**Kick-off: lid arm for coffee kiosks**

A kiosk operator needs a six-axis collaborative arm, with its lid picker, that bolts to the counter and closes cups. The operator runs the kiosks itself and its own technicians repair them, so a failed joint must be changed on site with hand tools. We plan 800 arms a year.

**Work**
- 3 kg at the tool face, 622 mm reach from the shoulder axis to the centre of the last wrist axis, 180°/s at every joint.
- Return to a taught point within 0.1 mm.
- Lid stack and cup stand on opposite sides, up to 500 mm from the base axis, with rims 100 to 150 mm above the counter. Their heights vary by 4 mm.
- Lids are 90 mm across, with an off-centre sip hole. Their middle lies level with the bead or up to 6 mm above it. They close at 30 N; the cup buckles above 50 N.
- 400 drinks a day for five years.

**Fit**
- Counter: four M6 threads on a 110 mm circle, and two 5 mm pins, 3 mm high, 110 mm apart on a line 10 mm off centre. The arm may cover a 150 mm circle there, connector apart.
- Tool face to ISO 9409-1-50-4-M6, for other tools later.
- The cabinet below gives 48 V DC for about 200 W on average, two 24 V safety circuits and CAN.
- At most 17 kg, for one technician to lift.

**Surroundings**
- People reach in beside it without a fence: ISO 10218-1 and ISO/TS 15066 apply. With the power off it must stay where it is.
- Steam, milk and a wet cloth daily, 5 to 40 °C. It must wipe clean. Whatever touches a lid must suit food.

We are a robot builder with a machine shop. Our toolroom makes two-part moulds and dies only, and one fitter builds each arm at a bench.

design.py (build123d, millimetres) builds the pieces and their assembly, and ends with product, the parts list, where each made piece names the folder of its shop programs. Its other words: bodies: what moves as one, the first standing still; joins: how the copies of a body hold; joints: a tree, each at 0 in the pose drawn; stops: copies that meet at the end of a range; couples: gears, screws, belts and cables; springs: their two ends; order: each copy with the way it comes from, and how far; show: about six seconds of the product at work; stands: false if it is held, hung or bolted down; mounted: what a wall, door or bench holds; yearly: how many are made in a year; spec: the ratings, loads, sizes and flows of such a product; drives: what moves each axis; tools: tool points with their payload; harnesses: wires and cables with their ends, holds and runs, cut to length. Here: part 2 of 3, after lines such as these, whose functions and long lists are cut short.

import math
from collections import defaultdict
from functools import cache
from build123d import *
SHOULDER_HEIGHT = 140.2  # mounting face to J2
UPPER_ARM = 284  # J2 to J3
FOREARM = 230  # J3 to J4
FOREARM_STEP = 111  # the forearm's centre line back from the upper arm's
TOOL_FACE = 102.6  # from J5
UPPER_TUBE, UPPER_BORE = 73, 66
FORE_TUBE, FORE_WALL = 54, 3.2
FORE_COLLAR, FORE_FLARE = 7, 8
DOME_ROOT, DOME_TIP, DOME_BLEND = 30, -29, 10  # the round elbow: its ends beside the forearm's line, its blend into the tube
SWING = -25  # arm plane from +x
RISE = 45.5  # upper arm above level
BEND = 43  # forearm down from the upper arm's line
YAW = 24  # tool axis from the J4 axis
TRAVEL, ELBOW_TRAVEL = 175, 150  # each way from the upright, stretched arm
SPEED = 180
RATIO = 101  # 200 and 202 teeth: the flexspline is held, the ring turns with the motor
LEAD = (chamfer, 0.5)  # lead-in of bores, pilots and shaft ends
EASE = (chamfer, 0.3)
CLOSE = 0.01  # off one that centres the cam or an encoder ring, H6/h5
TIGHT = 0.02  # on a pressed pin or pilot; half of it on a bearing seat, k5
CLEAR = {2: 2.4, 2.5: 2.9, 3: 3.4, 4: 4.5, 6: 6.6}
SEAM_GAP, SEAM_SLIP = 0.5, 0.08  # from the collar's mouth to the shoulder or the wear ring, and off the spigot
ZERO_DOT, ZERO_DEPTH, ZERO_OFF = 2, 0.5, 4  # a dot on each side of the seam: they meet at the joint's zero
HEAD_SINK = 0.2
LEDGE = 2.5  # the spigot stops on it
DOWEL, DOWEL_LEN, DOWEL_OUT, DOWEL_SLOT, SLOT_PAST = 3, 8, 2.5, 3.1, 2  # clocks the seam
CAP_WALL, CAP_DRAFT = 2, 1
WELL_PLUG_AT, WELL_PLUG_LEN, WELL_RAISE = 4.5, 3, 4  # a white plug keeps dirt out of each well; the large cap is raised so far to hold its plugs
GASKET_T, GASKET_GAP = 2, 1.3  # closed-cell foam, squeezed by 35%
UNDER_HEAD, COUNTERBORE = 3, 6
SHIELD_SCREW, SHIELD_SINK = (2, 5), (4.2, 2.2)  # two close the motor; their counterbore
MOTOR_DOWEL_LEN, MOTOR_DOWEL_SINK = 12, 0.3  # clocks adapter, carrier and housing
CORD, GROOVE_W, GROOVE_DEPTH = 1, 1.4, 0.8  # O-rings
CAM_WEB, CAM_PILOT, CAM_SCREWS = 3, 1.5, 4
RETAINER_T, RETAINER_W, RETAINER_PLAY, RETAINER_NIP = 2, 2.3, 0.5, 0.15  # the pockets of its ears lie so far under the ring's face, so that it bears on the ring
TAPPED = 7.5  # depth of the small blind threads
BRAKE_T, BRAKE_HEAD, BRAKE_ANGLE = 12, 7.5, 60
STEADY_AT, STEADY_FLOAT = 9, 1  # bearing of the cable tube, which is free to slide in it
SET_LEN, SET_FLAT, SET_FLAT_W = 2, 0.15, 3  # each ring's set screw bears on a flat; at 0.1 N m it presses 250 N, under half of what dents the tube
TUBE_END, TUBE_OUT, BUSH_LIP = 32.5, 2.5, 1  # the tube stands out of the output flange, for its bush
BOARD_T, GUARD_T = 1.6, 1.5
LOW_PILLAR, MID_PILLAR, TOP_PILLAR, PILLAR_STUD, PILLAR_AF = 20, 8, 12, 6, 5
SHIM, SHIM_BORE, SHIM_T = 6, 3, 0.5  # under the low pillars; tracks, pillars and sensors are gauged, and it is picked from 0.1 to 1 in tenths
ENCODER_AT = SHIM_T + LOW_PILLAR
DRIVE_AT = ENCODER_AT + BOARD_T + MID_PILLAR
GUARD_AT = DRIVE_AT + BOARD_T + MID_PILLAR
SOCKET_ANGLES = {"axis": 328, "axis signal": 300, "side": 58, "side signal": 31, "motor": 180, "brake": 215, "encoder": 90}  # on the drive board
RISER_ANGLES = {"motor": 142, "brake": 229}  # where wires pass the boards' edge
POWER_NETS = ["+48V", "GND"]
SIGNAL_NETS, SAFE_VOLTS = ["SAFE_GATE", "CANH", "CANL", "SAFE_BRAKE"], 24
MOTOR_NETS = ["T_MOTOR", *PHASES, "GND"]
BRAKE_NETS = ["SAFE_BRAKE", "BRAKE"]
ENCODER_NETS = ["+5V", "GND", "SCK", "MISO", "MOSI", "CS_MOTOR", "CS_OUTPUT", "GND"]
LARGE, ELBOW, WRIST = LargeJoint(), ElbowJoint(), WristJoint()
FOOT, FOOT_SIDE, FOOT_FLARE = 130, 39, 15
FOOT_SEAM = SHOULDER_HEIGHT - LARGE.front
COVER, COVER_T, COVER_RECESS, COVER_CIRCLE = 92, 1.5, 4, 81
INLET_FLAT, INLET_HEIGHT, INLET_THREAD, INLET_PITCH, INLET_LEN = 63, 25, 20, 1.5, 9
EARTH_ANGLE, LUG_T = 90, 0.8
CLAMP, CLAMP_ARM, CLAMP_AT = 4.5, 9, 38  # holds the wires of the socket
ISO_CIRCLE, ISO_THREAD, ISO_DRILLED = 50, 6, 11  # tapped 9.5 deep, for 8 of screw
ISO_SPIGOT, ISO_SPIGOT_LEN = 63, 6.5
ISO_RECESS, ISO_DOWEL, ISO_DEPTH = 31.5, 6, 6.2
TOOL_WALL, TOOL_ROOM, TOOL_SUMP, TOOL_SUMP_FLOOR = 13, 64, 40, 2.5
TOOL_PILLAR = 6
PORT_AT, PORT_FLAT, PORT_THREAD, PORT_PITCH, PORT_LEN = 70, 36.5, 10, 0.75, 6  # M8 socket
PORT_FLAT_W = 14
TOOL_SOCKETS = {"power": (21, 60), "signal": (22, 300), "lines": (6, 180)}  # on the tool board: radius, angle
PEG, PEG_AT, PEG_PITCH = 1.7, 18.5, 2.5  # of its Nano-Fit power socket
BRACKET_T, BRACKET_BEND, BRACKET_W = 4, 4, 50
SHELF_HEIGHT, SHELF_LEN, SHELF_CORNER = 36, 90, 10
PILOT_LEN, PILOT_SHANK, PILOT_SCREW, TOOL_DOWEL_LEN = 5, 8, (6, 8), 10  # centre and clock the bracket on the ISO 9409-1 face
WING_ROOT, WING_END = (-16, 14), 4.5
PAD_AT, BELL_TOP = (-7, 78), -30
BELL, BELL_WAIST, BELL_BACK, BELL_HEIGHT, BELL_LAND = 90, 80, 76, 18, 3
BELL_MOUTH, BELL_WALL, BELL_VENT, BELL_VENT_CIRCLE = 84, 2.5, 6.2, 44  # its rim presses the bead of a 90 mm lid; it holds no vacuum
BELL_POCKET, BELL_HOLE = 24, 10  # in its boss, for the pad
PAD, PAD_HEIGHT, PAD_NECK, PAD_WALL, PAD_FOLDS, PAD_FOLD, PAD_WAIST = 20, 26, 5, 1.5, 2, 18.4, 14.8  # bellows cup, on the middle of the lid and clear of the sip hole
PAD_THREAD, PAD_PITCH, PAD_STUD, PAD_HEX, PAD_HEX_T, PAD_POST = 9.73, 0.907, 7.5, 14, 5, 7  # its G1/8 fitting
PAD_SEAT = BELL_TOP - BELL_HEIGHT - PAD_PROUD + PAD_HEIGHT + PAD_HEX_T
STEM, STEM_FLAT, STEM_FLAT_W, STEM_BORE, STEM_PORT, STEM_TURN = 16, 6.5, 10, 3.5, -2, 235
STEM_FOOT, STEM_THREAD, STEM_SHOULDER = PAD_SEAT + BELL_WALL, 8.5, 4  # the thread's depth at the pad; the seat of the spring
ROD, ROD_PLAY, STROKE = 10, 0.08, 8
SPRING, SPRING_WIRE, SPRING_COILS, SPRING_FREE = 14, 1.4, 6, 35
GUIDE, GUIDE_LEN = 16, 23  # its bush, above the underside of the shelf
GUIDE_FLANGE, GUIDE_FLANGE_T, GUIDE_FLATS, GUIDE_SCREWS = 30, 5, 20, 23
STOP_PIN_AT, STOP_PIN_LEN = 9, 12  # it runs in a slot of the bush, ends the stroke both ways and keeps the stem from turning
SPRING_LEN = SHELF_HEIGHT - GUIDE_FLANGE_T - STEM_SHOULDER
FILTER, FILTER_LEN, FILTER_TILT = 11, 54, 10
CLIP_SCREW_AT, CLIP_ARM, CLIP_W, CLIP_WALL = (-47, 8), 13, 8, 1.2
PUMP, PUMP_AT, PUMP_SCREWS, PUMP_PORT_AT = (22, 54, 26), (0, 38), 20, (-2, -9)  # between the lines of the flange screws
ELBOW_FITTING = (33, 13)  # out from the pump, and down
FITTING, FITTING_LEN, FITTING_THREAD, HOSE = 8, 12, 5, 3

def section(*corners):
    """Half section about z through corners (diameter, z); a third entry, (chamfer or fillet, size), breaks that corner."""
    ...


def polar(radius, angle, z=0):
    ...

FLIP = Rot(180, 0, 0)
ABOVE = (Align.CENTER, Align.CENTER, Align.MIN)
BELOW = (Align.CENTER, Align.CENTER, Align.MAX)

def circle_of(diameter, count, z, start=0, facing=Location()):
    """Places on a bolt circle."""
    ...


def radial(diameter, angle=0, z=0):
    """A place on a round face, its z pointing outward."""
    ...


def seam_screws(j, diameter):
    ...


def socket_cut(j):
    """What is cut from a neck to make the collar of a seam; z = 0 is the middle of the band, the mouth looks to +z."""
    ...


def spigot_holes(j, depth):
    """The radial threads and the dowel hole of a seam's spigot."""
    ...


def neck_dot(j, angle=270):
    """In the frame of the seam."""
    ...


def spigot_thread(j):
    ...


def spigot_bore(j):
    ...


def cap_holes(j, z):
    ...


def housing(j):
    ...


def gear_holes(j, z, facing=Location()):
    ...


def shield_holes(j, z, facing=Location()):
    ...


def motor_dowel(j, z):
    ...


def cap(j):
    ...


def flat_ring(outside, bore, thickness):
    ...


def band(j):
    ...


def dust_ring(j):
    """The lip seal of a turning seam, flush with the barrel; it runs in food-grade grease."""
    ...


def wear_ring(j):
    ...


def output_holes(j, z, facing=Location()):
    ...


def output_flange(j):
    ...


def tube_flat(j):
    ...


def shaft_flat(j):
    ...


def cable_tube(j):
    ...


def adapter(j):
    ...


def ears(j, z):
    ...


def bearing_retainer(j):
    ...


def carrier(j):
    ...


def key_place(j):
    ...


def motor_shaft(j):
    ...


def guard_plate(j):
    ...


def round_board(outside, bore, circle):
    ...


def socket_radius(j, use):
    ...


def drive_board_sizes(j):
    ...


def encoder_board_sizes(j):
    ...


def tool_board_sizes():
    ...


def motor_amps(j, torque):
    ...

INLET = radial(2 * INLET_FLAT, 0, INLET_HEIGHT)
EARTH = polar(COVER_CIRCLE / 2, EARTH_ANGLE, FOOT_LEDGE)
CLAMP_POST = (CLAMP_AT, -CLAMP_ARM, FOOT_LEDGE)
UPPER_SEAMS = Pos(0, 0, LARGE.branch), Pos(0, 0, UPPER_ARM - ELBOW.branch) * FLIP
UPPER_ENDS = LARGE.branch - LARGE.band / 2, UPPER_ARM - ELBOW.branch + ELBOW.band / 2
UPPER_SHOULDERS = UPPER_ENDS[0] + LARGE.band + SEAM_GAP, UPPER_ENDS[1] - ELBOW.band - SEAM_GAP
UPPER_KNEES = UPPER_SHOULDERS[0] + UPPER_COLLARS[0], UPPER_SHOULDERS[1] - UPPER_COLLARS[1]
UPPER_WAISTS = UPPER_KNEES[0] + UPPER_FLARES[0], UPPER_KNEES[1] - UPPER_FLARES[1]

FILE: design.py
def upper_arm_bore():
    low, high = spigot_bore(LARGE), spigot_bore(ELBOW)
    return [(low, UPPER_ENDS[0]), (low, UPPER_KNEES[0] + 6), (UPPER_BORE, UPPER_WAISTS[0] - 2), (UPPER_BORE, UPPER_WAISTS[1]), (high, UPPER_KNEES[1] - 4), (high, UPPER_ENDS[1])]


def upper_arm_section():
    a, b = LARGE, ELBOW
    (start, end), (low, high) = UPPER_ENDS, UPPER_SHOULDERS
    first, *bore, last = upper_arm_bore()
    return section((*first, LEAD), (a.socket - SEAM_SLIP, start, LEAD), (a.socket - SEAM_SLIP, low), (a.neck, low, EASE), (a.neck, UPPER_KNEES[0], (fillet, 12)),
                   (UPPER_TUBE, UPPER_WAISTS[0], (fillet, 10)), (UPPER_TUBE, UPPER_WAISTS[1], (fillet, 10)), (b.neck, UPPER_KNEES[1], (fillet, 8)), (b.neck, high, EASE),
                   (b.socket - SEAM_SLIP, high), (b.socket - SEAM_SLIP, end, LEAD), (*last, LEAD), *bore[::-1])


def make_upper_arm():
    with BuildPart() as part:
        revolve(upper_arm_section(), Axis.Z)
        for j, seam in zip((LARGE, ELBOW), UPPER_SEAMS):
            add(seam * spigot_holes(j, spigot_thread(j) + 1.5), mode=Mode.SUBTRACT)
    return part.part


# The forearm runs along z from J3, whose axis is its x.
FORE_SOCKET = Pos(FOREARM_STEP - ELBOW.front, 0, 0) * Rot(0, 90, 0)
FORE_SPIGOT = Pos(0, 0, FOREARM - WRIST.branch) * FLIP
FORE_END = FOREARM - WRIST.branch + WRIST.band / 2
FORE_SHOULDER = FORE_END - WRIST.band - SEAM_GAP
FORE_MOUTH = FOREARM_STEP - ELBOW.front + ELBOW.band / 2
FORE_DOT = FORE_SOCKET * neck_dot(ELBOW, 90)


def dome(wall, *corners):
    """The round elbow about x, less a wall: half an ellipsoid, and the corners (diameter, x) that follow it."""
    with BuildPart() as part:
        with BuildSketch(Plane.XZ):
            with BuildLine():
                arc = add(Pos(DOME_ROOT, 0) * Edge.make_ellipse(DOME_ROOT - DOME_TIP - wall, ELBOW.neck / 2 - wall, start_angle=180, end_angle=270)).edge()
                Polyline(arc @ 1, *[(x, -d / 2) for d, x in corners], (corners[-1][1], 0), arc @ 0)
            make_face()
        revolve(axis=Axis.X)
    return part.part


@cache
def forearm_skin():
    knee = FORE_SHOULDER - FORE_COLLAR
    with BuildPart() as skin:
        add(dome(0, (ELBOW.neck, FORE_MOUTH)))
        revolve(section((0, 0), (FORE_TUBE, 0), (FORE_TUBE, knee - FORE_FLARE, (fillet, 8)), (WRIST.neck, knee, (fillet, 7)), (WRIST.neck, FORE_END), (0, FORE_END)), Axis.Z)
        fillet([e for e in skin.edges() if e.geom_type not in (GeomType.LINE, GeomType.CIRCLE, GeomType.ELLIPSE)], DOME_BLEND)
    return skin.part


def forearm_room(past=1):
    knee, bore = FORE_SHOULDER - FORE_COLLAR, FORE_TUBE - 2 * FORE_WALL
    ledge, throat = FORE_MOUTH - ELBOW.band, ELBOW.socket - 2 * LEDGE
    with BuildPart() as room:
        add(dome(FORE_WALL, (throat, ledge - 3), (throat, FORE_MOUTH + past)))
        revolve(section((0, 0), (bore, 0), (bore, knee - FORE_FLARE + 2), (spigot_bore(WRIST), knee), (spigot_bore(WRIST), FORE_END + past), (0, FORE_END + past)), Axis.Z)
    return room.part


def make_forearm():
    spigot = WRIST.socket - SEAM_SLIP
    with BuildPart() as part:
        add(forearm_skin())
        add(forearm_room(), mode=Mode.SUBTRACT)
        add(FORE_SOCKET * socket_cut(ELBOW), mode=Mode.SUBTRACT)
        revolve(section((spigot, FORE_SHOULDER), (WRIST.barrel, FORE_SHOULDER), (WRIST.barrel, FORE_END), (spigot - 2 * LEAD[1], FORE_END), (spigot, FORE_END - LEAD[1])),
                Axis.Z, mode=Mode.SUBTRACT)
        add(FORE_SPIGOT * spigot_holes(WRIST, spigot_thread(WRIST) + 1.5), mode=Mode.SUBTRACT)
        with Locations(FORE_DOT):
            Hole(ZERO_DOT / 2, ZERO_DEPTH)
    return part.part


TOOL_FLOOR = -TOOL_FACE + TOOL_WALL
PORT = radial(2 * PORT_FLAT, 0, -PORT_AT)
TOOL_DOT = Pos(0, 0, -WRIST.front) * neck_dot(WRIST, 90)
TOOL_POSTS = circle_of(WRIST.pillar_circle, 3, TOOL_FLOOR, 180)
SUMP_FLOOR = -TOOL_FACE + ISO_DEPTH + TOOL_SUMP_FLOOR


def tool_flange_section():
    j = WRIST
    shoulder = -TOOL_FACE + ISO_SPIGOT_LEN
    return section((0, -TOOL_FACE + ISO_DEPTH), (ISO_RECESS, -TOOL_FACE + ISO_DEPTH), (ISO_RECESS, -TOOL_FACE, (chamfer, 1)), (ISO_SPIGOT, -TOOL_FACE, (chamfer, 1)),
                   (ISO_SPIGOT, shoulder), (j.neck, shoulder, (chamfer, 3)), (j.neck, j.flange_face), (j.collar, j.flange_face), (j.collar, j.flange_back),
                   (j.socket, j.flange_back, LEAD), (j.socket, j.flange_face), (TOOL_ROOM, j.flange_face), (TOOL_ROOM, TOOL_FLOOR),
                   (TOOL_SUMP, TOOL_FLOOR), (TOOL_SUMP, SUMP_FLOOR), (0, SUMP_FLOOR))


def make_tool_flange():
    with BuildPart() as part:
        revolve(tool_flange_section(), Axis.Z)
        add(Pos(0, 0, -WRIST.front) * socket_cut(WRIST), mode=Mode.SUBTRACT)
        with Locations(*circle_of(ISO_CIRCLE, 4, -TOOL_FACE, 45)):
            Hole(ISO_THREAD / 2, ISO_DRILLED)
        with Locations((ISO_CIRCLE / 2, 0, -TOOL_FACE)):
            Hole(ISO_DOWEL / 2, ISO_DEPTH)
        with Locations(*TOOL_POSTS):
            Hole(3 / 2, TAPPED)
        with Locations(PORT):
            Box(PORT_FLAT_W, WRIST.neck, 2, align=ABOVE, mode=Mode.SUBTRACT)
            Hole(PORT_THREAD / 2, PORT_THREAD)
        with Locations(TOOL_DOT):
            Hole(ZERO_DOT / 2, ZERO_DEPTH)
    return part.part


# ---------------------------------------------------------------- Lid picker

BEND_START = SHELF_HEIGHT - BRACKET_BEND
BRACKET_HOLES = [Rot(90, 0, 0) * place for place in circle_of(ISO_CIRCLE, 4, 0, 45)]
CLIP_HOLE = Pos(CLIP_SCREW_AT[0], 0, CLIP_SCREW_AT[1]) * Rot(90, 0, 0)
PILOT_HOLE, DOWEL_HOLE = Rot(90, 0, 0), Pos(0, 0, ISO_CIRCLE / 2) * Rot(90, 0, 0)
PUMP_SEAT, STEM_SEAT, GUIDE_SEAT = Pos(*PUMP_AT, SHELF_HEIGHT), Pos(*PAD_AT, 0) * Rot(0, 0, STEM_TURN), Pos(*PAD_AT, SHELF_HEIGHT) * Rot(0, 0, 90)
PUMP_HOLES, GUIDE_HOLES = circle_of(PUMP_SCREWS, 2, 0, 90), circle_of(GUIDE_SCREWS, 2, 0, 90)
SHELF_HOLES, SHELF_THREADS = [PUMP_SEAT * hole for hole in PUMP_HOLES], [GUIDE_SEAT * hole for hole in GUIDE_HOLES]
STOP_PIN = STEM_SEAT.inverse() * GUIDE_SEAT * radial(ROD, 0, STOP_PIN_AT)
GUIDE_SLOT = radial(GUIDE, 0, STOP_PIN_AT + STROKE / 2)
PUMP_PORT = Pos(0, PUMP_PORT_AT[0], 0) * radial(PUMP[0], 180, PUMP_PORT_AT[1])
BELL_VENTS = circle_of(BELL_VENT_CIRCLE, 3, 0)
STEM_PORT_PLACE = radial(2 * STEM_FLAT, 0, STEM_PORT)
FILTER_OUTLET = radial(FILTER, 0, 3.5 - FILTER_LEN / 2)


def bracket_upright():
    """The leg on the tool face, in x and height, with the wing that carries the filter."""
    half = BRACKET_W / 2
    with BuildSketch() as leg:
        Polygon((-half, -half), (half, -half), (half, BEND_START), (-half, BEND_START), align=None)
        fillet(leg.vertices().group_by(Axis.Y)[0], 7)
        x, z = CLIP_SCREW_AT
        Polygon((-half, WING_ROOT[0]), (-half, WING_ROOT[1]), (x + 6, z + WING_END), (x, z + WING_END), (x, z - WING_END), (x + 6, z - WING_END), align=None)
        with Locations(CLIP_SCREW_AT):
            Circle(WING_END)
    return leg.sketch


def bracket_shelf():
    half, root = BRACKET_W / 2, BRACKET_T + BRACKET_BEND
    with BuildSketch() as leg:
        Polygon((-half, root), (half, root), (half, SHELF_LEN), (-half, SHELF_LEN), align=None)
        fillet(leg.vertices().group_by(Axis.Y)[-1], SHELF_CORNER)
    return leg.sketch


def make_tool_bracket():
    with BuildPart() as part:
        extrude(Plane.XZ * bracket_upright(), amount=BRACKET_T, dir=(0, 1, 0))
        with BuildSketch(Plane.XY.offset(BEND_START)):
            Rectangle(BRACKET_W, BRACKET_T, align=(Align.CENTER, Align.MIN))
        revolve(axis=Axis((0, BRACKET_T + BRACKET_BEND, BEND_START), (-1, 0, 0)), revolution_arc=90)
        extrude(Pos(0, 0, SHELF_HEIGHT) * bracket_shelf(), amount=BRACKET_T, dir=(0, 0, 1))
        with Locations(*BRACKET_HOLES):
            Hole(CLEAR[6] / 2, BRACKET_T)
        with Locations(CLIP_HOLE):
            Hole(3 / 2, BRACKET_T)
        with Locations(PILOT_HOLE):
            CounterSinkHole(PILOT_SHANK / 2, PILOT_SHANK / 2 + LEAD[1], BRACKET_T, 90)
        with Locations(DOWEL_HOLE):
            Hole((ISO_DOWEL - TIGHT) / 2, BRACKET_T)
        with Locations(*SHELF_HOLES):
            Hole(CLEAR[3] / 2, BRACKET_T)
        with Locations(GUIDE_SEAT):
            Hole(GUIDE / 2, BRACKET_T)
        with Locations(*SHELF_THREADS):
            Hole(3 / 2, BRACKET_T)
    return part.part


def tool_pilot_section():
    shank, boss, end = PILOT_SHANK - CLOSE, ISO_RECESS - 2 * CLOSE, 0.5 - BRACKET_T
    return section((0, end), (shank, end, LEAD), (shank, 0), (boss, 0, EASE), (boss, PILOT_LEN, LEAD), (0, PILOT_LEN))


def make_tool_pilot():
    with BuildPart() as part:
        revolve(tool_pilot_section(), Axis.Z)
        Hole(PILOT_SCREW[0] / 2)
    return part.part


def pad_stem_section():
    rod, top = ROD - ROD_PLAY, SHELF_HEIGHT + GUIDE_LEN
    return section((0, STEM_FOOT), (STEM, STEM_FOOT, LEAD), (STEM, STEM_SHOULDER, EASE), (rod, STEM_SHOULDER), (rod, top, LEAD), (0, top))


def make_pad_stem():
    with BuildPart() as part:
        revolve(pad_stem_section(), Axis.Z)
        with Locations((0, 0, STEM_FOOT)):
            Hole(PAD_THREAD / 2, STEM_THREAD)
            Hole(STEM_BORE / 2, STEM_PORT + 2 - STEM_FOOT)
        with Locations(STOP_PIN):
            Hole((DOWEL - TIGHT) / 2)
        with Locations(STEM_PORT_PLACE):
            Box(STEM_FLAT_W, STEM, 2, align=ABOVE, mode=Mode.SUBTRACT)
            Hole(FITTING_THREAD / 2, STEM_FLAT)
    return part.part


def stem_guide_section():
    barrel = GUIDE - ROD_PLAY
    return section((ROD, -GUIDE_FLANGE_T, LEAD), (GUIDE_FLANGE, -GUIDE_FLANGE_T, EASE), (GUIDE_FLANGE, 0, EASE), (barrel, 0), (barrel, GUIDE_LEN, LEAD), (ROD, GUIDE_LEN, EASE))


def make_stem_guide():
    with BuildPart() as part:
        revolve(stem_guide_section(), Axis.Z)
        Box(GUIDE_FLATS, 2 * GUIDE_FLANGE, 2 * GUIDE_FLANGE, mode=Mode.INTERSECT)
        with Locations(*GUIDE_HOLES):
            Hole(CLEAR[3] / 2)
        with BuildSketch(GUIDE_SLOT):
            SlotOverall(STROKE + DOWEL, DOWEL_SLOT)
        extrude(amount=-GUIDE / 2, mode=Mode.SUBTRACT)
    return part.part


def make_stem_spring():
    return flat_ring(SPRING, SPRING - 2 * SPRING_WIRE, SPRING_LEN)


def lid_bell_section():
    waist, rim, seat, boss = -BELL_HEIGHT / 2 + 1, -BELL_HEIGHT, PAD_SEAT - BELL_TOP, BELL_POCKET + 2 * BELL_WALL
    return section((0, seat + BELL_WALL), (0, seat), (BELL_POCKET, seat), (BELL_POCKET, -BELL_WALL, LEAD), (BELL_BACK - 2 * BELL_WALL, -BELL_WALL),
                   (BELL_WAIST - 2 * BELL_WALL, waist), (BELL_MOUTH, rim), (BELL, rim, LEAD), (BELL, rim + BELL_LAND), (BELL_WAIST, waist, (fillet, 12)),
                   (BELL_BACK, 0, (fillet, 3)), (boss, 0, (fillet, 2)), (boss, seat + BELL_WALL, (fillet, 2)))


def make_lid_bell():
    with BuildPart() as part:
        revolve(lid_bell_section(), Axis.Z)
        Hole(BELL_HOLE / 2)
        with Locations(*BELL_VENTS):
            Hole(BELL_VENT / 2)
    return part.part


def make_pad_fitting():
    with BuildPart() as part:
        with BuildSketch():
            RegularPolygon(PAD_HEX / 2, 6, major_radius=False)
        extrude(amount=-PAD_HEX_T)
        revolve(section((0, PAD_STUD), (PAD_THREAD, PAD_STUD, LEAD), (PAD_THREAD, 0), (PAD_POST, 0), (PAD_POST, -PAD_HEX_T - PAD_NECK), (0, -PAD_HEX_T - PAD_NECK)), Axis.Z)
        Hole(STEM_BORE / 2)
    return part.part


def make_suction_pad():
    neck, pitch = PAD_POST + 2 * PAD_WALL, (PAD_HEIGHT - PAD_NECK) / (PAD_FOLDS + 0.6)
    outside = [(neck, -PAD_HEX_T), (neck, -PAD_HEX_T - PAD_NECK)]
    for k in range(PAD_FOLDS):
        z = -PAD_HEX_T - PAD_NECK - k * pitch
        outside += [(PAD_FOLD, z - 0.45 * pitch), (PAD_FOLD, z - 0.55 * pitch), (PAD_WAIST, z - pitch)]
    outside += [(PAD, -PAD_HEX_T - PAD_HEIGHT)]
    with BuildPart() as part:
        revolve(section(*outside, *[(d - 2 * PAD_WALL, z) for d, z in reversed(outside)]), Axis.Z)
    return part.part


def make_vacuum_pump():
    with BuildPart() as part:
        Box(*PUMP, align=BELOW)
        fillet(part.edges().filter_by(Axis.Y), 4)
        with Locations(*PUMP_HOLES):
            Hole(3 / 2, TAPPED)
        with Locations(PUMP_PORT):
            Hole(FITTING_THREAD / 2, TAPPED)
    return part.part


def make_straight_fitting():
    with BuildPart() as part:
        revolve(section((2, -4), (FITTING_THREAD, -4, EASE), (FITTING_THREAD, 0), (FITTING, 0), (FITTING, FITTING_LEN, LEAD), (2, FITTING_LEN)), Axis.Z)
    return part.part


def make_elbow_fitting():
    out, down = ELBOW_FITTING
    with BuildPart() as part:
        revolve(section((0, -4), (FITTING_THREAD, -4, EASE), (FITTING_THREAD, 0), (FITTING - 1, 0), (FITTING - 1, out), (0, out)), Axis.Z)
        with Locations(Pos(down, 0, out) * Rot(0, 90, 0)):
            Cylinder(FITTING / 2 + 0.5, down + FITTING / 2, align=BELOW)
            Hole(1.1, down + 1.5)
        Hole(1, out)
    return part.part


def make_vacuum_filter():
    """Along z; one hose enters at the top, the other leaves sideways at the bottom."""
    half = FILTER_LEN / 2
    with BuildPart() as part:
        revolve(section((0, -half), (FITTING, -half, LEAD), (FITTING, 7 - half), (FILTER, 9 - half), (FILTER, half - 9), (FITTING, half - 7), (FITTING, half, LEAD), (0, half)), Axis.Z)
        with Locations(FILTER_OUTLET):
            Cylinder(2.5, FILTER / 2, align=BELOW)
            Hole(1, FILTER / 2)
        with Locations((0, 0, half)):
            Hole(1.1, FILTER_LEN - 2)
    return part.part


def p_clip(bore, arm):
    """Its two tabs lie on y = 0, round the screw at the origin."""
    with BuildPart() as part:
        with BuildSketch():
            with Locations((-arm, CLIP_WALL)):
                Rectangle(arm + CLIP_W / 2, 2 * CLIP_WALL, align=(Align.MIN, Align.CENTER))
                Circle(bore / 2 + CLIP_WALL)
                Circle(bore / 2, mode=Mode.SUBTRACT)
        extrude(amount=CLIP_W / 2, both=True)
        with Locations(Rot(90, 0, 0)):
            Hole(CLEAR[3] / 2)
    return part.part


PORT_HIGH, PLUG_HIGH, PLUG_REACH = 7, 16, 20  # M8 socket and its angled plug


def make_tool_plug():
    with BuildPart() as part:
        revolve(section((0, PORT_HIGH / 2), (8, PORT_HIGH / 2), (8, PORT_HIGH), (10, PORT_HIGH), (10, PLUG_HIGH + 5, (fillet, 2)), (0, PLUG_HIGH + 5)), Axis.Z)
        with Locations(radial(0, 0, PLUG_HIGH)):
            Cone(3.5, 3, PLUG_REACH, align=ABOVE)
    return part.part


# ---------------------------------------------------------------- The made pieces of each size of joint

def make_large_housing():
    return housing(LARGE)


def make_large_cap():
    return cap(LARGE)


def make_large_band():
    return band(LARGE)


def make_large_output_flange():
    return output_flange(LARGE)


def make_large_cable_tube():
    return cable_tube(LARGE)


def make_large_adapter_plate():
    return adapter(LARGE)


def make_large_motor_carrier():
    return carrier(LARGE)


def make_large_motor_shaft():
    return motor_shaft(LARGE)


def make_large_cap_gasket():
    return flat_ring(LARGE.barrel, LARGE.lip, GASKET_T)


def make_large_dust_ring():
    return dust_ring(LARGE)


def make_large_wear_ring():
    return wear_ring(LARGE)


def make_elbow_housing():
    return housing(ELBOW)


def make_elbow_cap():
    return cap(ELBOW)


def make_elbow_band():
    return band(ELBOW)


def make_elbow_output_flange():
    return output_flange(ELBOW)


def make_elbow_cable_tube():
    return cable_tube(ELBOW)


def make_elbow_adapter_plate():
    return adapter(ELBOW)


def make_elbow_motor_carrier():
    return carrier(ELBOW)


def make_elbow_motor_shaft():
    return motor_shaft(ELBOW)


def make_elbow_cap_gasket():
    return flat_ring(ELBOW.barrel, ELBOW.lip, GASKET_T)


def make_elbow_dust_ring():
    return dust_ring(ELBOW)


def make_elbow_wear_ring():
    return wear_ring(ELBOW)


def make_wrist_housing():
    return housing(WRIST)


def make_wrist_cap():
    return cap(WRIST)


def make_wrist_band():
    return band(WRIST)


def make_wrist_output_flange():
    return output_flange(WRIST)


def make_wrist_cable_tube():
    return cable_tube(WRIST)


def make_wrist_adapter_plate():
    return adapter(WRIST)


def make_wrist_motor_carrier():
    return carrier(WRIST)


def make_wrist_motor_shaft():
    return motor_shaft(WRIST)


def make_wrist_cap_gasket():
    return flat_ring(WRIST.barrel, WRIST.lip, GASKET_T)


def make_wrist_dust_ring():
    return dust_ring(WRIST)


def make_wrist_wear_ring():
    return wear_ring(WRIST)


def make_arm_guard_plate():
    return guard_plate(LARGE)


def make_arm_bearing_retainer():
    return bearing_retainer(LARGE)


def make_arm_drive_board():
    return round_board(*drive_board_sizes(LARGE))


def make_arm_encoder_board():
    return round_board(*encoder_board_sizes(LARGE))


def make_wrist_guard_plate():
    return guard_plate(WRIST)


def make_wrist_bearing_retainer():
    return bearing_retainer(WRIST)


def make_wrist_drive_board():
    return round_board(*drive_board_sizes(WRIST))


def make_wrist_encoder_board():
    return round_board(*encoder_board_sizes(WRIST))


def make_tool_board():
    with BuildPart() as part:
        add(round_board(*tool_board_sizes()))
        with PolarLocations(PEG_AT, 1, TOOL_SOCKETS["power"][1]), GridLocations(0, PEG_PITCH, 1, 2):
            Hole(PEG / 2)
    return part.part


# ---------------------------------------------------------------- Where the joints stand

ARM_PLANE = Pos(0, 0, SHOULDER_HEIGHT) * Rot(0, 0, SWING)
UPPER = ARM_PLANE * Pos(0, LARGE.branch + LARGE.front, 0) * Rot(0, -RISE, 0)
FORE = UPPER * Pos(UPPER_ARM, -FOREARM_STEP, 0) * Rot(0, BEND, 0)
HAND = FORE * Pos(FOREARM, WRIST.front + WRIST.branch, 0) * Rot(0, RISE - BEND, 0)
HEAD = HAND * Pos(0, 0, -WRIST.front - WRIST.branch) * Rot(0, 0, YAW)
TOOL = HEAD * Pos(0, TOOL_FACE, 0)
J1 = ARM_PLANE * Rot(0, 0, 90)
J2 = UPPER * Rot(-90, 0, 0)
J3 = UPPER * Pos(UPPER_ARM, 0, 0) * Rot(-90, 0, 0) * Rot(0, 0, 180)
J4 = FORE * Pos(FOREARM, 0, 0) * Rot(90, 0, 0) * Rot(0, 0, 180)
J5 = HAND * Rot(0, 0, -90)
J6 = HEAD * Rot(90, 0, 0) * Rot(0, 0, 90)
FOOT_PLACE = Rot(0, 0, 180)
UPPER_PLACE = UPPER * Rot(0, 90, 0) * Rot(0, 0, -90)

FORE_PLACE = FORE * Rot(0, 90, 0) * Rot(0, 0, 90)

PLACES, WHERE, BODIES = defaultdict(list), {}, defaultdict(list, foot=[])
JOINS, JOINTS, COUPLES, DRIVES, ORDER, CLOSING, HARNESSES = [], [], [], [], [], [], []


def point(place, at=(0, 0, 0)):
    return [round(v, 4) for v in (place * Pos(at)).position]


def way(place, along=(0, 0, 1)):
    return [round(v, 6) for v in ((place * Pos(along)).position - place.position).normalized()]


def put(piece, place, body):
    """Enters one copy of a piece, and gives its name."""
    PLACES[piece].append(place)
    copy = f"{piece}-{len(PLACES[piece])}"
    WHERE[copy] = place
    BODIES[body].append(copy)
    return copy


def put_all(piece, frame, places, body):
    return [put(piece, frame * place, body) for place in places]


def step(copies, travel, place=None):
    """A step of the order: the copies come down the z of that place, or of the first copy."""
    return {"put": copies, "from": way(WHERE[copies[0]] if place is None else place), "travel": travel}


def group(name, first, *steps):
    ORDER.append({"group": name, "steps": [{"put": [first]}, *steps]})
    return ["@" + name]


def bearing(name, place, inner_body, outer_body):
    return [put(f"{name} inner ring", place, inner_body), put(f"{name} outer ring", place, outer_body)]


def seam_dowel(j, seam, host, body):
    pin = put("Seam dowel", seam * radial(j.socket + 2 * (DOWEL_OUT - DOWEL_LEN)), body)
    JOINS.append([pin, host, "press"])
    return step([pin], 15)


def close_seam(j, seam, host, body):
    """The radial screws of a seam. Its band, slipped over the neck beforehand, is stretched open and seated on them."""
    ORDER.extend(step([s], 15) for s in put_all(f"Seam screw M{j.seam_screw}", seam, seam_screws(j, j.collar - 2 * HEAD_SINK), body))
    rubber = put(f"{j.name} band", seam, body)
    JOINS.append([rubber, host, "press"])  # it grips by its own stretch
    ORDER.append({"put": [rubber], "in_place": "opened"})  # an endless ring, stretched and not parted
    return rubber


class Module:
    """One joint, built aside. The housing stands at frame on the body case; the output flange enters the seam of the body driven."""

    def __init__(self, name, j, frame, seam, case, driven, travel, carried=False):
        self.j, self.frame, self.seam = j, frame, seam
        size, family, spin = j.name, j.family, f"{name} rotor"
        out, front, deck = seam * Pos(0, 0, j.front), frame * FLIP, frame * Pos(0, 0, j.deck)
        self.deck = deck

        def at(z):
            return frame * Pos(0, 0, z)

        def pillars(length, z):
            return put_all(f"Pillar {length} mm", deck, circle_of(j.pillar_circle, 3, z), case)

        shaft = put(f"{size} motor shaft", frame, spin)
        magnets = put(f"{size} magnet rotor", frame, spin)
        front_bearing = bearing(f"{family} front bearing", at(j.carrier_face), spin, case)
        rear_bearing = bearing(f"{family} rear bearing", at(j.rear_from), spin, case)
        steady = bearing(f"{family} tube bearing", at(j.deck + STEADY_AT), driven, spin)
        clip = put(f"{family} circlip", at(j.deck + STEADY_AT + j.steady[2]), spin)
        rotor = group(f"{name} shaft", shaft, step([magnets], 80), step(front_bearing, 50, front), step(steady, 20), step([clip], 10))

        plate = put(f"{size} adapter plate", frame, case)
        seal = put(f"{family} shaft seal", at(j.seal_face), case)
        washer = put(f"{family} wave washer", at(j.washer_seat), case)
        pin = put("Motor dowel", frame * motor_dowel(j, j.brim + MOTOR_DOWEL_SINK), case)
        shield = group(f"{name} adapter", plate, step([seal], 15, front), step([pin], 15), step([washer], 20))
        shield_screws = put_all("Shield screw", frame, shield_holes(j, j.brim + SHIELD_SINK[1], FLIP), case)

        cup = put(f"{size} motor carrier", frame, case)
        self.stator = put(f"{size} stator", frame, case)
        liner = put("Lead bush", deck * Pos(polar(j.lead_radius, RISER_ANGLES["motor"])), case)
        retainer, snap = put(f"{family} bearing retainer", at(j.rear_to), case), put(f"{family} snap ring", at(j.rear_to), spin)
        retainer_screws = put_all("Retainer screw", frame, ears(j, j.rear_to + RETAINER_T), case)
        key = put("Brake key", frame * key_place(j), spin)
        self.brake, disc = put(j.brake_piece, deck, case), put(f"{j.brake_piece} disc", deck, spin)
        brake_screws = put_all("Brake screw", deck, circle_of(j.brake_circle, 3, BRAKE_HEAD, BRAKE_ANGLE), case)
        fast_ring = put(f"{family} motor encoder ring", deck, spin)
        fast_set = put("Encoder set screw", frame * shaft_flat(j) * Pos(0, 0, SET_LEN), spin)
        motor = group(f"{name} motor", cup, step([liner], 20), step([self.stator], 50, front), step(rear_bearing, 20), step([retainer], 15), step(retainer_screws, 15),
                      step(rotor, 100, front), step([snap], 25), step(shield, 50, front), step(shield_screws, 15), step([key], 15), step([self.brake, disc], 30),
                      step(brake_screws, 20), step([fast_ring], 20), step([fast_set], 25))

        flange = put(f"{size} output flange", out, driven)
        tube = put(f"{size} cable tube", frame, driven)
        bush = put(f"{family} tube bush", out * Pos(0, 0, j.flange_face), driven)
        wear = put(f"{size} wear ring", at(j.wear_seat), driven)
        output = group(f"{name} output", flange, step([wear], 10), step([tube], 20), step([bush], 15, front), seam_dowel(j, seam, flange, driven))

        guard_place = deck * Pos(0, 0, GUARD_AT)
        guard, self.grommet = put(f"{family} guard plate", guard_place, case), put(f"Grommet {j.grommet} mm", guard_place, case)
        cover = group(f"{name} guard", guard, step([self.grommet], 10))
        post_hole, *screw_holes = circle_of(j.pillar_circle, 3, GUARD_T)
        self.tie_post = put(f"Pillar {TOP_PILLAR} mm", guard_place * post_hole, case)
        # The guard goes on in the arm, once the bus link has come through the open cable tube.
        self.guarding = [step(cover, 40, frame), step([self.tie_post, *put_all("Button screw", guard_place, screw_holes, case)], 30)]

        self.housing = put(f"{size} housing", frame, case)
        lip = put(f"{size} dust ring", at(j.nose), case)
        flex, cam = put(f"{size} flexspline", frame, case), put(f"{size} wave generator", frame, spin)
        spline, rollers = put(f"{size} circular spline", out, driven), put(f"{size} crossed roller ring", frame, case)
        brim_seal = put(f"{size} brim O-ring", at(j.brim - GROOVE_DEPTH / 2), case)
        spline_seal = put(f"{size} output O-ring", at(j.spline_face + GROOVE_DEPTH / 2), driven)
        gear_screws = put_all(f"{family} reducer screw", frame, gear_holes(j, j.ring_face, FLIP), case)
        cam_screws = put_all(f"{family} cam screw", frame, circle_of(j.cam_circle, CAM_SCREWS, j.shaft_face - CAM_WEB, 0, FLIP), spin)
        flange_screws = put_all("Output screw", out, output_holes(j, j.spline_face - UNDER_HEAD, FLIP), driven)
        slow_ring = put(f"{family} output encoder ring", deck, driven)
        slow_set = put("Encoder set screw", frame * tube_flat(j) * Pos(0, 0, SET_LEN), driven)
        shims = put_all("Encoder shim", deck, circle_of(j.pillar_circle, 3, 0), case)  # each stays on its pillar by the stud's locking patch
        posts = [step(group(f"{name} post {k}", post, step([shim], 10, front)), 70, frame) for k, (post, shim) in enumerate(zip(pillars(LOW_PILLAR, SHIM_T), shims), 1)]
        self.encoder = put(f"{family} encoder board", deck * Pos(0, 0, ENCODER_AT), case)
        self.drive = put(f"{family} drive board", deck * Pos(0, 0, DRIVE_AT), case)
        self.whole = group(name, self.housing, step(motor, 130, front), step([brim_seal], 60, front), step([flex, rollers, spline, cam], 60, front),
                           step(gear_screws, 50), step(cam_screws, 25), step([spline_seal], 15, front), step([lip], 15, front),
                           step(output, 130, front), step(flange_screws, 20), step([slow_ring], 60), step([slow_set], 15), *posts, step([self.encoder], 60),
                           step(pillars(MID_PILLAR, ENCODER_AT + BOARD_T), 50), step([self.drive], 50), step(pillars(MID_PILLAR, DRIVE_AT + BOARD_T), 40))

        soft, lid = put(f"{size} cap gasket", at(j.rim - (GASKET_T - GASKET_GAP) / 2), case), put(f"{size} cap", frame, case)
        CLOSING.extend([step([soft], 40), step([lid], 40), step(put_all("Cap screw", frame, cap_holes(j, j.cap_seat + CAP_WALL), case), 35)])
        plugs = put_all("Well plug", frame, cap_holes(j, j.back - WELL_PLUG_AT - WELL_PLUG_LEN), case)
        CLOSING.append(step(plugs, 15))
        JOINS.extend([plug, lid, "press"] for plug in plugs)

        JOINS.extend([[self.stator, cup, "glue"], [magnets, shaft, "glue"], [tube, flange, "glue"], [bush, tube, "press"], [seal, plate, "press"],
                      [front_bearing[0], shaft, "press"], [rear_bearing[0], shaft, "press"], [clip, shaft, "snap"], [snap, shaft, "snap"], [self.grommet, guard, "snap"],
                      [liner, cup, "press"], [lip, self.housing, "glue"], [wear, flange, "glue"], [pin, plate, "press"], [plate, cup, "press"]])
        # The range is kept by the controller, from the absolute encoder; there is no hard stop.
        on, moves = (driven, case) if carried else (case, driven)
        JOINTS.append({"name": name, "type": "hinge", "on": on, "moves": moves, "at": point(at(j.ring_face)), "axis": way(frame), "range": travel})
        JOINTS.append({"name": spin, "type": "hinge", "on": case, "moves": spin, "at": point(at(j.stack_from)), "axis": way(frame)})
        COUPLES.append({"follows": spin, "drive": name, "ratio": -RATIO if carried else RATIO, "between": [cam, flex if carried else spline], "unit": True})
        DRIVES.append({"joint": name, "by": [self.stator, magnets], "rated": j.rated, "peak": j.peak, "speed": SPEED, "brake": True})


def about(middle, travel=TRAVEL):
    return [middle - travel, middle + travel]


foot = put("Foot", FOOT_PLACE, "foot")
inlet = put("Base socket", FOOT_PLACE * INLET, "foot")
earth = put("Earth screw", FOOT_PLACE * Pos(EARTH) * Pos(0, 0, LUG_T), "foot")
CLAMP_SEAT = FOOT_PLACE * Pos(CLAMP_POST) * Pos(0, 0, MID_PILLAR)
CLAMP_PLACE = CLAMP_SEAT * Rot(0, 0, -90) * Rot(90, 0, 0)
clamp_post, clamp = put(f"Pillar {MID_PILLAR} mm", FOOT_PLACE * Pos(CLAMP_POST), "foot"), put("Cable clamp", CLAMP_PLACE, "foot")
clamp_screw = put("Button screw", CLAMP_SEAT * Pos(0, 0, 2 * CLIP_WALL), "foot")
# The earth screw and the clamp's screw are only started here, and are tightened on the lug and the wires
ORDER += [{"put": [foot]}, step([inlet], 25), step([earth, clamp_post], 70), step([clamp], 60, CLAMP_SEAT), step([clamp_screw], 60)]

base = Module("base", LARGE, J1, FOOT_PLACE * Pos(0, 0, FOOT_SEAM), "turret", "foot", about(-SWING), carried=True)
ORDER.append(step(base.whole, 30, J1))
base.band = close_seam(LARGE, base.seam, foot, "foot")
ORDER += base.guarding

shoulder = Module("shoulder", LARGE, J2, J1 * LARGE.branch_seam, "upper arm", "turret", about(RISE - 90), carried=True)
ORDER.append(step(shoulder.whole, 30, J2))
shoulder.band = close_seam(LARGE, shoulder.seam, base.housing, "turret")
ORDER += shoulder.guarding

upper_arm = put("Upper arm", UPPER_PLACE, "upper arm")
pinned = group("upper arm", upper_arm, *[seam_dowel(j, UPPER_PLACE * seam, upper_arm, "upper arm") for j, seam in zip((LARGE, ELBOW), UPPER_SEAMS)])
ORDER.append(step(pinned, 30, UPPER_PLACE))
upper_band = close_seam(LARGE, J2 * LARGE.branch_seam, shoulder.housing, "upper arm")

elbow = Module("elbow", ELBOW, J3, FORE_PLACE * FORE_SOCKET, "upper arm", "forearm", about(-BEND, ELBOW_TRAVEL))
ORDER.append(step(elbow.whole, 30, UPPER_PLACE))
elbow.band = close_seam(ELBOW, J3 * ELBOW.branch_seam, elbow.housing, "upper arm")
ORDER += elbow.guarding

forearm = put("Forearm", FORE_PLACE, "forearm")
pinned = group("forearm", forearm, seam_dowel(WRIST, FORE_PLACE * FORE_SPIGOT, forearm, "forearm"))
ORDER.append(step(pinned, 30, J3 * FLIP))
close_seam(ELBOW, elbow.seam, forearm, "forearm")

wrist_1 = Module("wrist 1", WRIST, J4, J5 * WRIST.branch_seam, "forearm", "wrist", about(90 + RISE - BEND))
ORDER.append(step(wrist_1.whole, 30, FORE_PLACE))
wrist_1.band = close_seam(WRIST, J4 * WRIST.branch_seam, wrist_1.housing, "forearm")
ORDER += wrist_1.guarding

wrist_2 = Module("wrist 2", WRIST, J5, J6 * WRIST.branch_seam, "wrist", "head", about(-YAW))
ORDER.append(step(wrist_2.whole, 30, J4 * FLIP))
wrist_2.band = close_seam(WRIST, wrist_1.seam, wrist_2.housing, "wrist")
ORDER += wrist_2.guarding

wrist_3 = Module("wrist 3", WRIST, J6, J6 * Pos(0, 0, -WRIST.front), "head", "tool", about(0))
ORDER.append(step(wrist_3.whole, 30, J5 * FLIP))
wrist_3.band = close_seam(WRIST, wrist_2.seam, wrist_3.housing, "head")

tool_flange = put("Tool flange", J6, "tool")
tool_posts = put_all(f"Pillar {TOOL_PILLAR} mm", J6, TOOL_POSTS, "tool")
TOOL_BOARD_PLACE = J6 * Pos(0, 0, TOOL_FLOOR + TOOL_PILLAR) * Rot(0, 0, 180)
TOOL_GUARD_PLACE = TOOL_BOARD_PLACE * Pos(0, 0, BOARD_T + TOP_PILLAR)
tool_board = put("Tool board", TOOL_BOARD_PLACE, "tool")
guard_posts = put_all(f"Pillar {TOP_PILLAR} mm", TOOL_BOARD_PLACE, circle_of(WRIST.pillar_circle, 3, BOARD_T), "tool")
tool_guard, tool_grommet = put("Wrist guard plate", TOOL_GUARD_PLACE, "tool"), put(f"Grommet {WRIST.grommet} mm", TOOL_GUARD_PLACE, "tool")
guard_set = group("tool guard", tool_guard, step([tool_grommet], 10))
JOINS.append([tool_grommet, tool_guard, "snap"])
tool_port = put("Tool socket", J6 * PORT, "tool")
guard_screws = put_all("Button screw", TOOL_GUARD_PLACE, circle_of(WRIST.pillar_circle, 3, GUARD_T), "tool")
flange_set = group("tool flange", tool_flange, step([tool_port], 20), step(tool_posts, 45), step([tool_board], 45), step(guard_posts, 40), step(guard_set, 40, J6),
                   step(guard_screws, 40))
ORDER.append(step(flange_set, 30, J6 * FLIP))
last_band = close_seam(WRIST, wrist_3.seam, tool_flange, "tool")
ORDER += wrist_3.guarding

COVER_PLACE = FOOT_PLACE * Pos(0, 0, COVER_RECESS) * FLIP
ORDER += [step([put("Foot cover", COVER_PLACE, "foot")], 20), step(put_all("Button screw", COVER_PLACE, circle_of(COVER_CIRCLE, 4, COVER_T, 45), "foot"), 20), *CLOSING]

# The lid picker: the pump draws air from the pad through the stem and the filter, and vents the line to let go. With bell and pad off, it goes on whole by four screws.
PUMP_PLACE, STEM_PLACE, GUIDE_PLACE = TOOL * PUMP_SEAT, TOOL * STEM_SEAT, TOOL * GUIDE_SEAT
CLIP_PLACE = TOOL * Pos(CLIP_SCREW_AT[0], BRACKET_T, CLIP_SCREW_AT[1]) * Rot(0, FILTER_TILT, 0)
FILTER_PLACE = CLIP_PLACE * Pos(-CLIP_ARM, CLIP_WALL, 0)
FORWARD = Rot(-90, 0, 0)
bracket = put("Tool bracket", TOOL, "tool")
pump, pump_fitting = put("Vacuum pump", PUMP_PLACE, "tool"), put("Elbow fitting", PUMP_PLACE * PUMP_PORT, "tool")
guide, spring = put("Stem guide", GUIDE_PLACE, "tool"), put("Stem spring", STEM_PLACE * Pos(0, 0, STEM_SHOULDER), "tool")
guide_screws = put_all("Pump screw", GUIDE_PLACE * Pos(0, 0, -GUIDE_FLANGE_T) * FLIP, GUIDE_HOLES, "tool")
stem, stem_fitting = put("Pad stem", STEM_PLACE, "plunger"), put("Straight fitting", STEM_PLACE * STEM_PORT_PLACE, "plunger")
stop_pin = put("Stop pin", STEM_PLACE * STOP_PIN * Pos(0, 0, (GUIDE - ROD) / 2 - STOP_PIN_LEN - ROD_PLAY), "plunger")
bell = put("Lid bell", STEM_PLACE * Pos(0, 0, BELL_TOP), "plunger")
pad_fitting, pad = (put(piece, STEM_PLACE * Pos(0, 0, PAD_SEAT), "plunger") for piece in ("Suction pad fitting", "Suction pad"))
tool_pilot, tool_dowel = put("Tool pilot", TOOL * PILOT_HOLE, "tool"), put("Tool dowel", TOOL * DOWEL_HOLE * Pos(0, 0, PILOT_LEN - TOOL_DOWEL_LEN), "tool")
pilot_screw = put("Pilot screw", TOOL * Pos(0, BRACKET_T, 0) * FORWARD, "tool")
shelf_screws = put_all("Pump screw", TOOL * Pos(0, 0, BRACKET_T), SHELF_HOLES, "tool")
air_filter, filter_clip = put("Vacuum filter", FILTER_PLACE, "tool"), put("Filter clip", CLIP_PLACE, "tool")
tool_plug = put("Tool plug", J6 * PORT, "tool")
pump_set = group("pump", pump, step([pump_fitting], 15))
plunger = group("plunger", stem, step([stem_fitting], 15), step([spring], 60), step([guide], 35), step([stop_pin], 15))
filter_set = group("filter", air_filter, step([filter_clip], 40))
picker = group("picker", bracket, step([tool_pilot, tool_dowel], 15), step([pilot_screw], 15), step(pump_set, 70, TOOL * FLIP), step(shelf_screws, 20),
               step(plunger, 70, TOOL * FLIP), step(guide_screws, 20),
               step(filter_set, 8, J6 * FLIP), step([put("Button screw", CLIP_PLACE * Pos(0, 2 * CLIP_WALL, 0) * FORWARD, "tool")], 10))
ORDER += [step(picker, 30, J6 * FLIP), step(put_all("Tool screw", J6, circle_of(ISO_CIRCLE, 4, -TOOL_FACE - BRACKET_T, 45, FLIP), "tool"), 25), step([tool_plug], 15),
          *[step([copy], 50, TOOL * FLIP) for copy in (bell, pad_fitting, pad)]]
JOINS += [[filter_clip, air_filter, "clamp"], [tool_dowel, bracket, "press"], [stop_pin, stem, "press"]]
JOINTS.append({"name": "plunger", "type": "slide", "on": "tool", "moves": "plunger", "at": point(GUIDE_PLACE), "axis": way(GUIDE_PLACE), "range": [0, STROKE]})

# The foot's pockets are closed last, once the counter screws are tight.
for angle in range(45, 360, 90):
    pocket_plug = put("Pocket plug", FOOT_PLACE * Rot(0, 0, angle), "foot")
    ORDER.append(step([pocket_plug], 30, FOOT_PLACE * radial(FOOT, angle)))
    JOINS.append([pocket_plug, foot, "press"])


# ---------------------------------------------------------------- Wiring, apart from the two hoses
# Rails   48 V, 4.2 A (10 A peak): from the controller under the counter, through the base socket and from drive board to drive board.
#         SAFE_GATE, 24 V 0.1 A, and SAFE_BRAKE, 24 V 0.7 A: from the two channels of the controller's safety relay, by the same way, with the CAN pair.
#         On each drive board: 12 V 15 mA (gates) from SAFE_GATE alone; 5 V 0.3 A (encoders, CAN) and 3.3 V 0.1 A (logic) from the 48 V or SAFE_BRAKE, through diodes.
#         24 V 1 A (tool socket): on the tool board, which ends the bus and reads both safety lines back.
# Fuses   In the controller: 6 A slow for the 48 V (its thinnest wire is AWG20, its weakest plug takes 6 A), 1 A for each safety line, and so for the brake leads.
#         Each board takes its 48 V through a fuse of its own; the tool socket's 24 V has a resettable one.
# Loads   Each motor and its winding's thermistor: socket J3 of its drive board, by its own leads. Rated and peak torque take 4.6 and 9.4 A at base and shoulder,
#         3.1 and 7.1 A at the elbow, 1.2 and 4.3 A at the wrists; at full speed the windings give back 39, 34 and 28 V.
#         Each brake: the low-side switch at socket J4, by its own leads; they are opened in turn, and then held at half voltage and a quarter of their power.
#         Both encoders of a joint: socket J5, by the encoder link. Pump, vent valve and vacuum switch: DO0, DO1 and DI0 of the tool board, by the tool cable.
# Stop    The motors stop the arm, and the brakes only hold it. The stop button is category 1: the safety relay's instant contacts order a quick stop over CAN, and
#         each drive ramps down (0.2 s at most), closes its brake at standstill and reports; after 0.5 s the delayed contacts open both safety lines, which no motor can feed.
#         Without SAFE_GATE the gate drivers are dead; without SAFE_BRAKE the low sides get no pulses and the springs close all six brakes, whatever the drives do.
#         The kiosk's door switch is category 2: the same ramp, then a powered standstill that the controller watches on both encoders; only a breach opens the lines.
#         Neither cuts the 48 V, so encoders, CAN nodes and the pump that holds the lid stay alive; the controller's braking resistor (52 V) takes what the ramp gives back.
# Rescue  The controller's hold-to-run release feeds SAFE_BRAKE alone, and opens one brake with the bridges dead. With no supply at all, the brakes slip under a hard push.
# Earth   Pin 7 of the base socket goes to a screw of its own in the foot.
# Bus     A link is four fine-stranded PTFE wires and the CAN pair, with a power and a signal plug at each end that pass the cable tube one after the other, before its guard is on.
#         The pair is bought twisted, 12 mm a turn, and runs so from plug to plug: a joint's travel adds or takes half a turn in ten or more. Along an axis the link lies loose,
#         held at both ends, and straight in the middle of the range. J1 and J2, and J6 and J7, of a drive board are wired alike.

HEADROOM, RISER_GAP, TIE_AT, TIE_OFF = 4, 2.5, GUARD_AT + 6, 5  # of the loops under a cap, beside the boards' edge, and of the ties on a pillar
TAPES = (115, 175)  # along the upper arm
FREE = {"Large motor": 100, "Elbow motor": 95, "Wrist motor": 88, "Large brake": 75, "Elbow brake": 70, "Wrist brake": 65, "encoder": 16,  # lengths between plugs and holds
        "Large axis": (47, 52), "Elbow axis": (42, 47), "Wrist axis": (36, 42), "Large side": (47, 42), "Elbow side": (44, 37), "Wrist side": (36, 33),  # power, signal
        "base": [190], "shoulder": [190], "elbow": [130, 65, 125], "wrist 1": [370], "wrist 2": [175], "wrist 3": [175], "tool": [123.5],
        "inlet": 16.2, "earth": 60, "tool board": (18, 23), "tool lines": 22, "tool cable": 116, "pump hose": 60, "pad hose": 100}
POWER_COLOURS, PIN = ["red", "black"], {net: pin for pin, net in enumerate(SIGNAL_NETS, 1)}
LINE_WIRE, SAFE_LINES = "AWG26", [("SAFE_GATE", "orange", 0.1), ("SAFE_BRAKE", "blue", 0.7)]
CAN_CABLE, CAN_PAIR, CAN_CORES = "2xAWG30 twisted pair, PTFE flex robot cable without jacket", 1.4, [("CANH", "yellow", 0.05), ("CANL", "green", 0.05)]
SIGNAL_COLOURS = ["red", "black", "yellow", "green", "blue", "white", "orange", "grey"]
TOOL_PINS = {"AI0": 1, "AI1": 2, "DI1": 3, "DI0": 4, "+24V": 5, "DO1": 6, "DO0": 7, "GND": 8}


def socket(board, ref, **more):
    return {"board": board, "ref": ref, **more}


def terminal(copy, by, place, **more):
    """An end on a bought part: the wires leave along the z of place, in a row along its y."""
    return {"on": copy, "by": by, "at": point(place), "out": way(place), "row": way(place, (0, 1, 0)), **more}


def wires(nets, sizes, amps, a="a", b="b"):
    return [[net, f"{a}.{pin}", f"{b}.{pin}", size, load] for pin, (net, size, load) in enumerate(zip(nets, sizes, amps), 1)]


def loop_height(j):
    return j.back - WELL_RAISE * (j is LARGE) - CAP_WALL - HEADROOM - j.deck


def crest(m, use, to):
    """The top of the loop from a socket of the drive board to a place (radius, angle); the thin wires keep under the thick ones."""
    (x0, y0, z), (x1, y1, _) = polar(socket_radius(m.j, use), SOCKET_ANGLES[use], loop_height(m.j) - 6 * (use == "brake" or "signal" in use)), polar(*to)
    return point(m.deck, ((x0 + x1) / 2, (y0 + y1) / 2, z))


def riser(m, use):
    """From a socket of the drive board over its edge, and down past both boards."""
    edge = m.j.board / 2 + RISER_GAP + (m.j is not WRIST), RISER_ANGLES[use]
    return [crest(m, use, edge), point(m.deck, polar(*edge, GUARD_AT)), point(m.deck, polar(*edge, ENCODER_AT))]


def joint_wiring(name, m, motor_wire):
    j = m.j
    coils = terminal(m.stator, "lead", m.frame * Rot(0, 0, RISER_ANGLES["motor"]) * Pos(j.lead_radius - 1, 0, j.stack_to + j.winding), pitch=1)
    magnet = terminal(m.brake, "lead", m.deck * radial(j.brake, RISER_ANGLES["brake"], BRAKE_HEAD), pitch=1.5)
    bight = point(m.deck, polar(j.board / 2 + RISER_GAP, SOCKET_ANGLES["encoder"], DRIVE_AT - BOARD_T))
    leads = ["AWG22 PTFE yellow", *[f"{motor_wire} PTFE {colour}" for colour in ("red", "white", "black")], "AWG22 PTFE blue"]
    HARNESSES.extend([
        {"name": f"{name} motor leads", "after": m.drive, "ends": {"a": socket(m.drive, "J3", fitted_in_place=True), "b": coils},
         "runs": [{"via": ["a", FREE[f"{j.name} motor"], *riser(m, "motor"), "b"], "cover": "sleeve"}],
         "wires": wires(MOTOR_NETS, leads, [0.01, *[motor_amps(j, j.rated)] * 3, 0.01])},
        {"name": f"{name} brake leads", "after": m.drive, "ends": {"a": socket(m.drive, "J4"), "b": magnet},
         "runs": [["a", FREE[f"{j.name} brake"], *riser(m, "brake"), "b"]],
         "wires": wires(BRAKE_NETS, ["AWG26 silicone red", "AWG26 silicone blue"], [round(j.brake_watts / SAFE_VOLTS, 2)] * 2)},
        {"name": f"{name} encoder link", "after": m.encoder, "ends": {"a": socket(m.drive, "J5", after=m.drive), "b": socket(m.encoder, "J1")},
         "runs": [["a", FREE["encoder"], bight, "b"]], "wires": wires(ENCODER_NETS, [f"AWG30 silicone {colour}" for colour in SIGNAL_COLOURS], [0.15] * 2 + [0.01] * 6)}])


def gripped(grommet, after):
    return {"by": grommet, "at": point(WHERE[grommet], (0, 0, GUARD_T / 2)), "along": way(WHERE[grommet]), "after": after}


def tails(m, end, use, to):
    """The runs from the power and the signal plug to their hold."""
    return [[end + plug, length, crest(m, use + plug, to), f"hold {end}"] for plug, length in zip(("", " signal"), FREE[f"{m.j.name} {use}"])]


def through_axis(m, end):
    """One end of a bus link: plugs, hold, the runs between them, and the way on from the hold. It leaves down the cable tube."""
    return ({end: socket(m.drive, "J1"), f"{end} signal": socket(m.drive, "J6")}, gripped(m.grommet, m.tie_post), tails(m, end, "axis", (0, 0)),
            [point(m.deck), point(m.frame, (0, 0, m.j.flange_face - TUBE_OUT))])


def through_branch(m, end):
    """The same where it leaves by the branch, tied to a pillar."""
    j = m.j
    tie = j.pillar_circle / 2 + TIE_OFF
    return ({end: socket(m.drive, "J2"), f"{end} signal": socket(m.drive, "J7")},
            {"tie": m.tie_post, "at": point(m.deck, (tie, 0, TIE_AT)), "along": way(m.deck), "after": m.tie_post}, tails(m, end, "side", (tie, 0)),
            [point(m.deck, (j.board / 2 + RISER_GAP, 0, ENCODER_AT)), point(m.frame, (j.branch - j.band / 2 - TUBE_OUT - BUSH_LIP, 0, 0))])


def bus_link(name, after, a, b, power_wire, amps, joined=None, tapes=()):
    """Laid from end a; end b is threaded on and plugged once the seam that is named in joined is closed."""
    (a_ends, a_hold, a_runs, a_way), (b_ends, b_hold, b_runs, b_way) = a, b
    holds, crossing = {"hold a": a_hold, "hold b": b_hold}, ["hold a", FREE[name][0], *a_way]
    for k, tape in enumerate(tapes, 1):
        holds[f"tape {k}"] = tape
        crossing += [f"tape {k}", FREE[name][k]]
    crossing += [*b_way[::-1], "hold b"]
    if joined:
        for late in b_ends.values():
            late["after"] = joined
    lines, before = ("a signal", 0) if "a signal" in a_ends else ("a", len(POWER_NETS))  # the base socket has power and signals in one
    HARNESSES.append({"name": f"bus to {name}", "after": after, "ends": a_ends | b_ends, "holds": holds,
                      "runs": [*a_runs, crossing, *b_runs],
                      "wires": wires(POWER_NETS, [f"{power_wire} PTFE flex {colour}" for colour in POWER_COLOURS], [amps] * 2)
                      + [[net, f"{lines}.{before + PIN[net]}", f"b signal.{PIN[net]}", f"{LINE_WIRE} PTFE flex {colour}", load] for net, colour, load in SAFE_LINES],
                      "cables": [{"kind": CAN_CABLE, "d": CAN_PAIR, "from": lines, "to": "b signal",
                                  "cores": [[net, str(before + PIN[net]), str(PIN[net]), colour, load] for net, colour, load in CAN_CORES]}]})
    return HARNESSES[-1]


for name, m, motor_wire in (("base", base, "AWG18"), ("shoulder", shoulder, "AWG18"), ("elbow", elbow, "AWG18"),
                            ("wrist 1", wrist_1, "AWG22"), ("wrist 2", wrist_2, "AWG22"), ("wrist 3", wrist_3, "AWG22")):
    joint_wiring(name, m, motor_wire)

CUPS = FOOT_PLACE * INLET * Pos(0, 0, -INLET_LEN) * FLIP
from_inlet = ({"a": terminal(inlet, "lead", CUPS, pins={str(pin): point(CUPS * at) for pin, at in enumerate(circle_of(6, 7, 0), 1)}),
               "earth": {"on": earth, "by": "ring M4", "at": point(FOOT_PLACE, EARTH), "out": way(FOOT_PLACE, polar(-1, EARTH_ANGLE)), "row": [0, 0, 1]}},
              {"by": clamp, "at": point(CLAMP_PLACE, (-CLAMP_ARM, CLIP_WALL, 0)), "along": way(CLAMP_PLACE)},
              [["a", FREE["inlet"], "hold a"], ["hold a", FREE["earth"], "earth"]], [point(FOOT_PLACE, (CLAMP_AT / 4, 0, INLET_HEIGHT + 8))])
inlet_wires = bus_link("base", clamp_screw, from_inlet, through_axis(base, "b"), "AWG18", 4.2, base.band)["wires"]
inlet_wires.append(["PE", "a.7", "earth.1", "AWG18 silicone green-yellow"])
bus_link("shoulder", shoulder.band, through_branch(base, "a"), through_axis(shoulder, "b"), "AWG18", 3.5)
bus_link("elbow", upper_band, through_branch(shoulder, "a"), through_branch(elbow, "b"), "AWG18", 2.4, elbow.band,
         [{"by": "tape", "on": upper_arm, "at": point(UPPER_PLACE, (RISER_GAP - UPPER_BORE / 2, 0, z)), "along": way(UPPER_PLACE)} for z in TAPES])
bus_link("wrist 1", elbow.band, through_axis(elbow, "a"), through_branch(wrist_1, "b"), "AWG20", 1.6, wrist_1.band)
bus_link("wrist 2", wrist_1.band, through_axis(wrist_1, "a"), through_branch(wrist_2, "b"), "AWG20", 1.2, wrist_2.band)
bus_link("wrist 3", wrist_2.band, through_axis(wrist_2, "a"), through_branch(wrist_3, "b"), "AWG20", 0.9, wrist_3.band)
from_tool = ({"a": socket(tool_board, "J1"), "a signal": socket(tool_board, "J3")}, gripped(tool_grommet, guard_screws[0]),
             [[end, length, "hold a"] for end, length in zip(("a", "a signal"), FREE["tool board"])], [])
bus_link("tool", tool_board, from_tool, through_axis(wrist_3, "b"), "AWG20", 0.6, last_band)
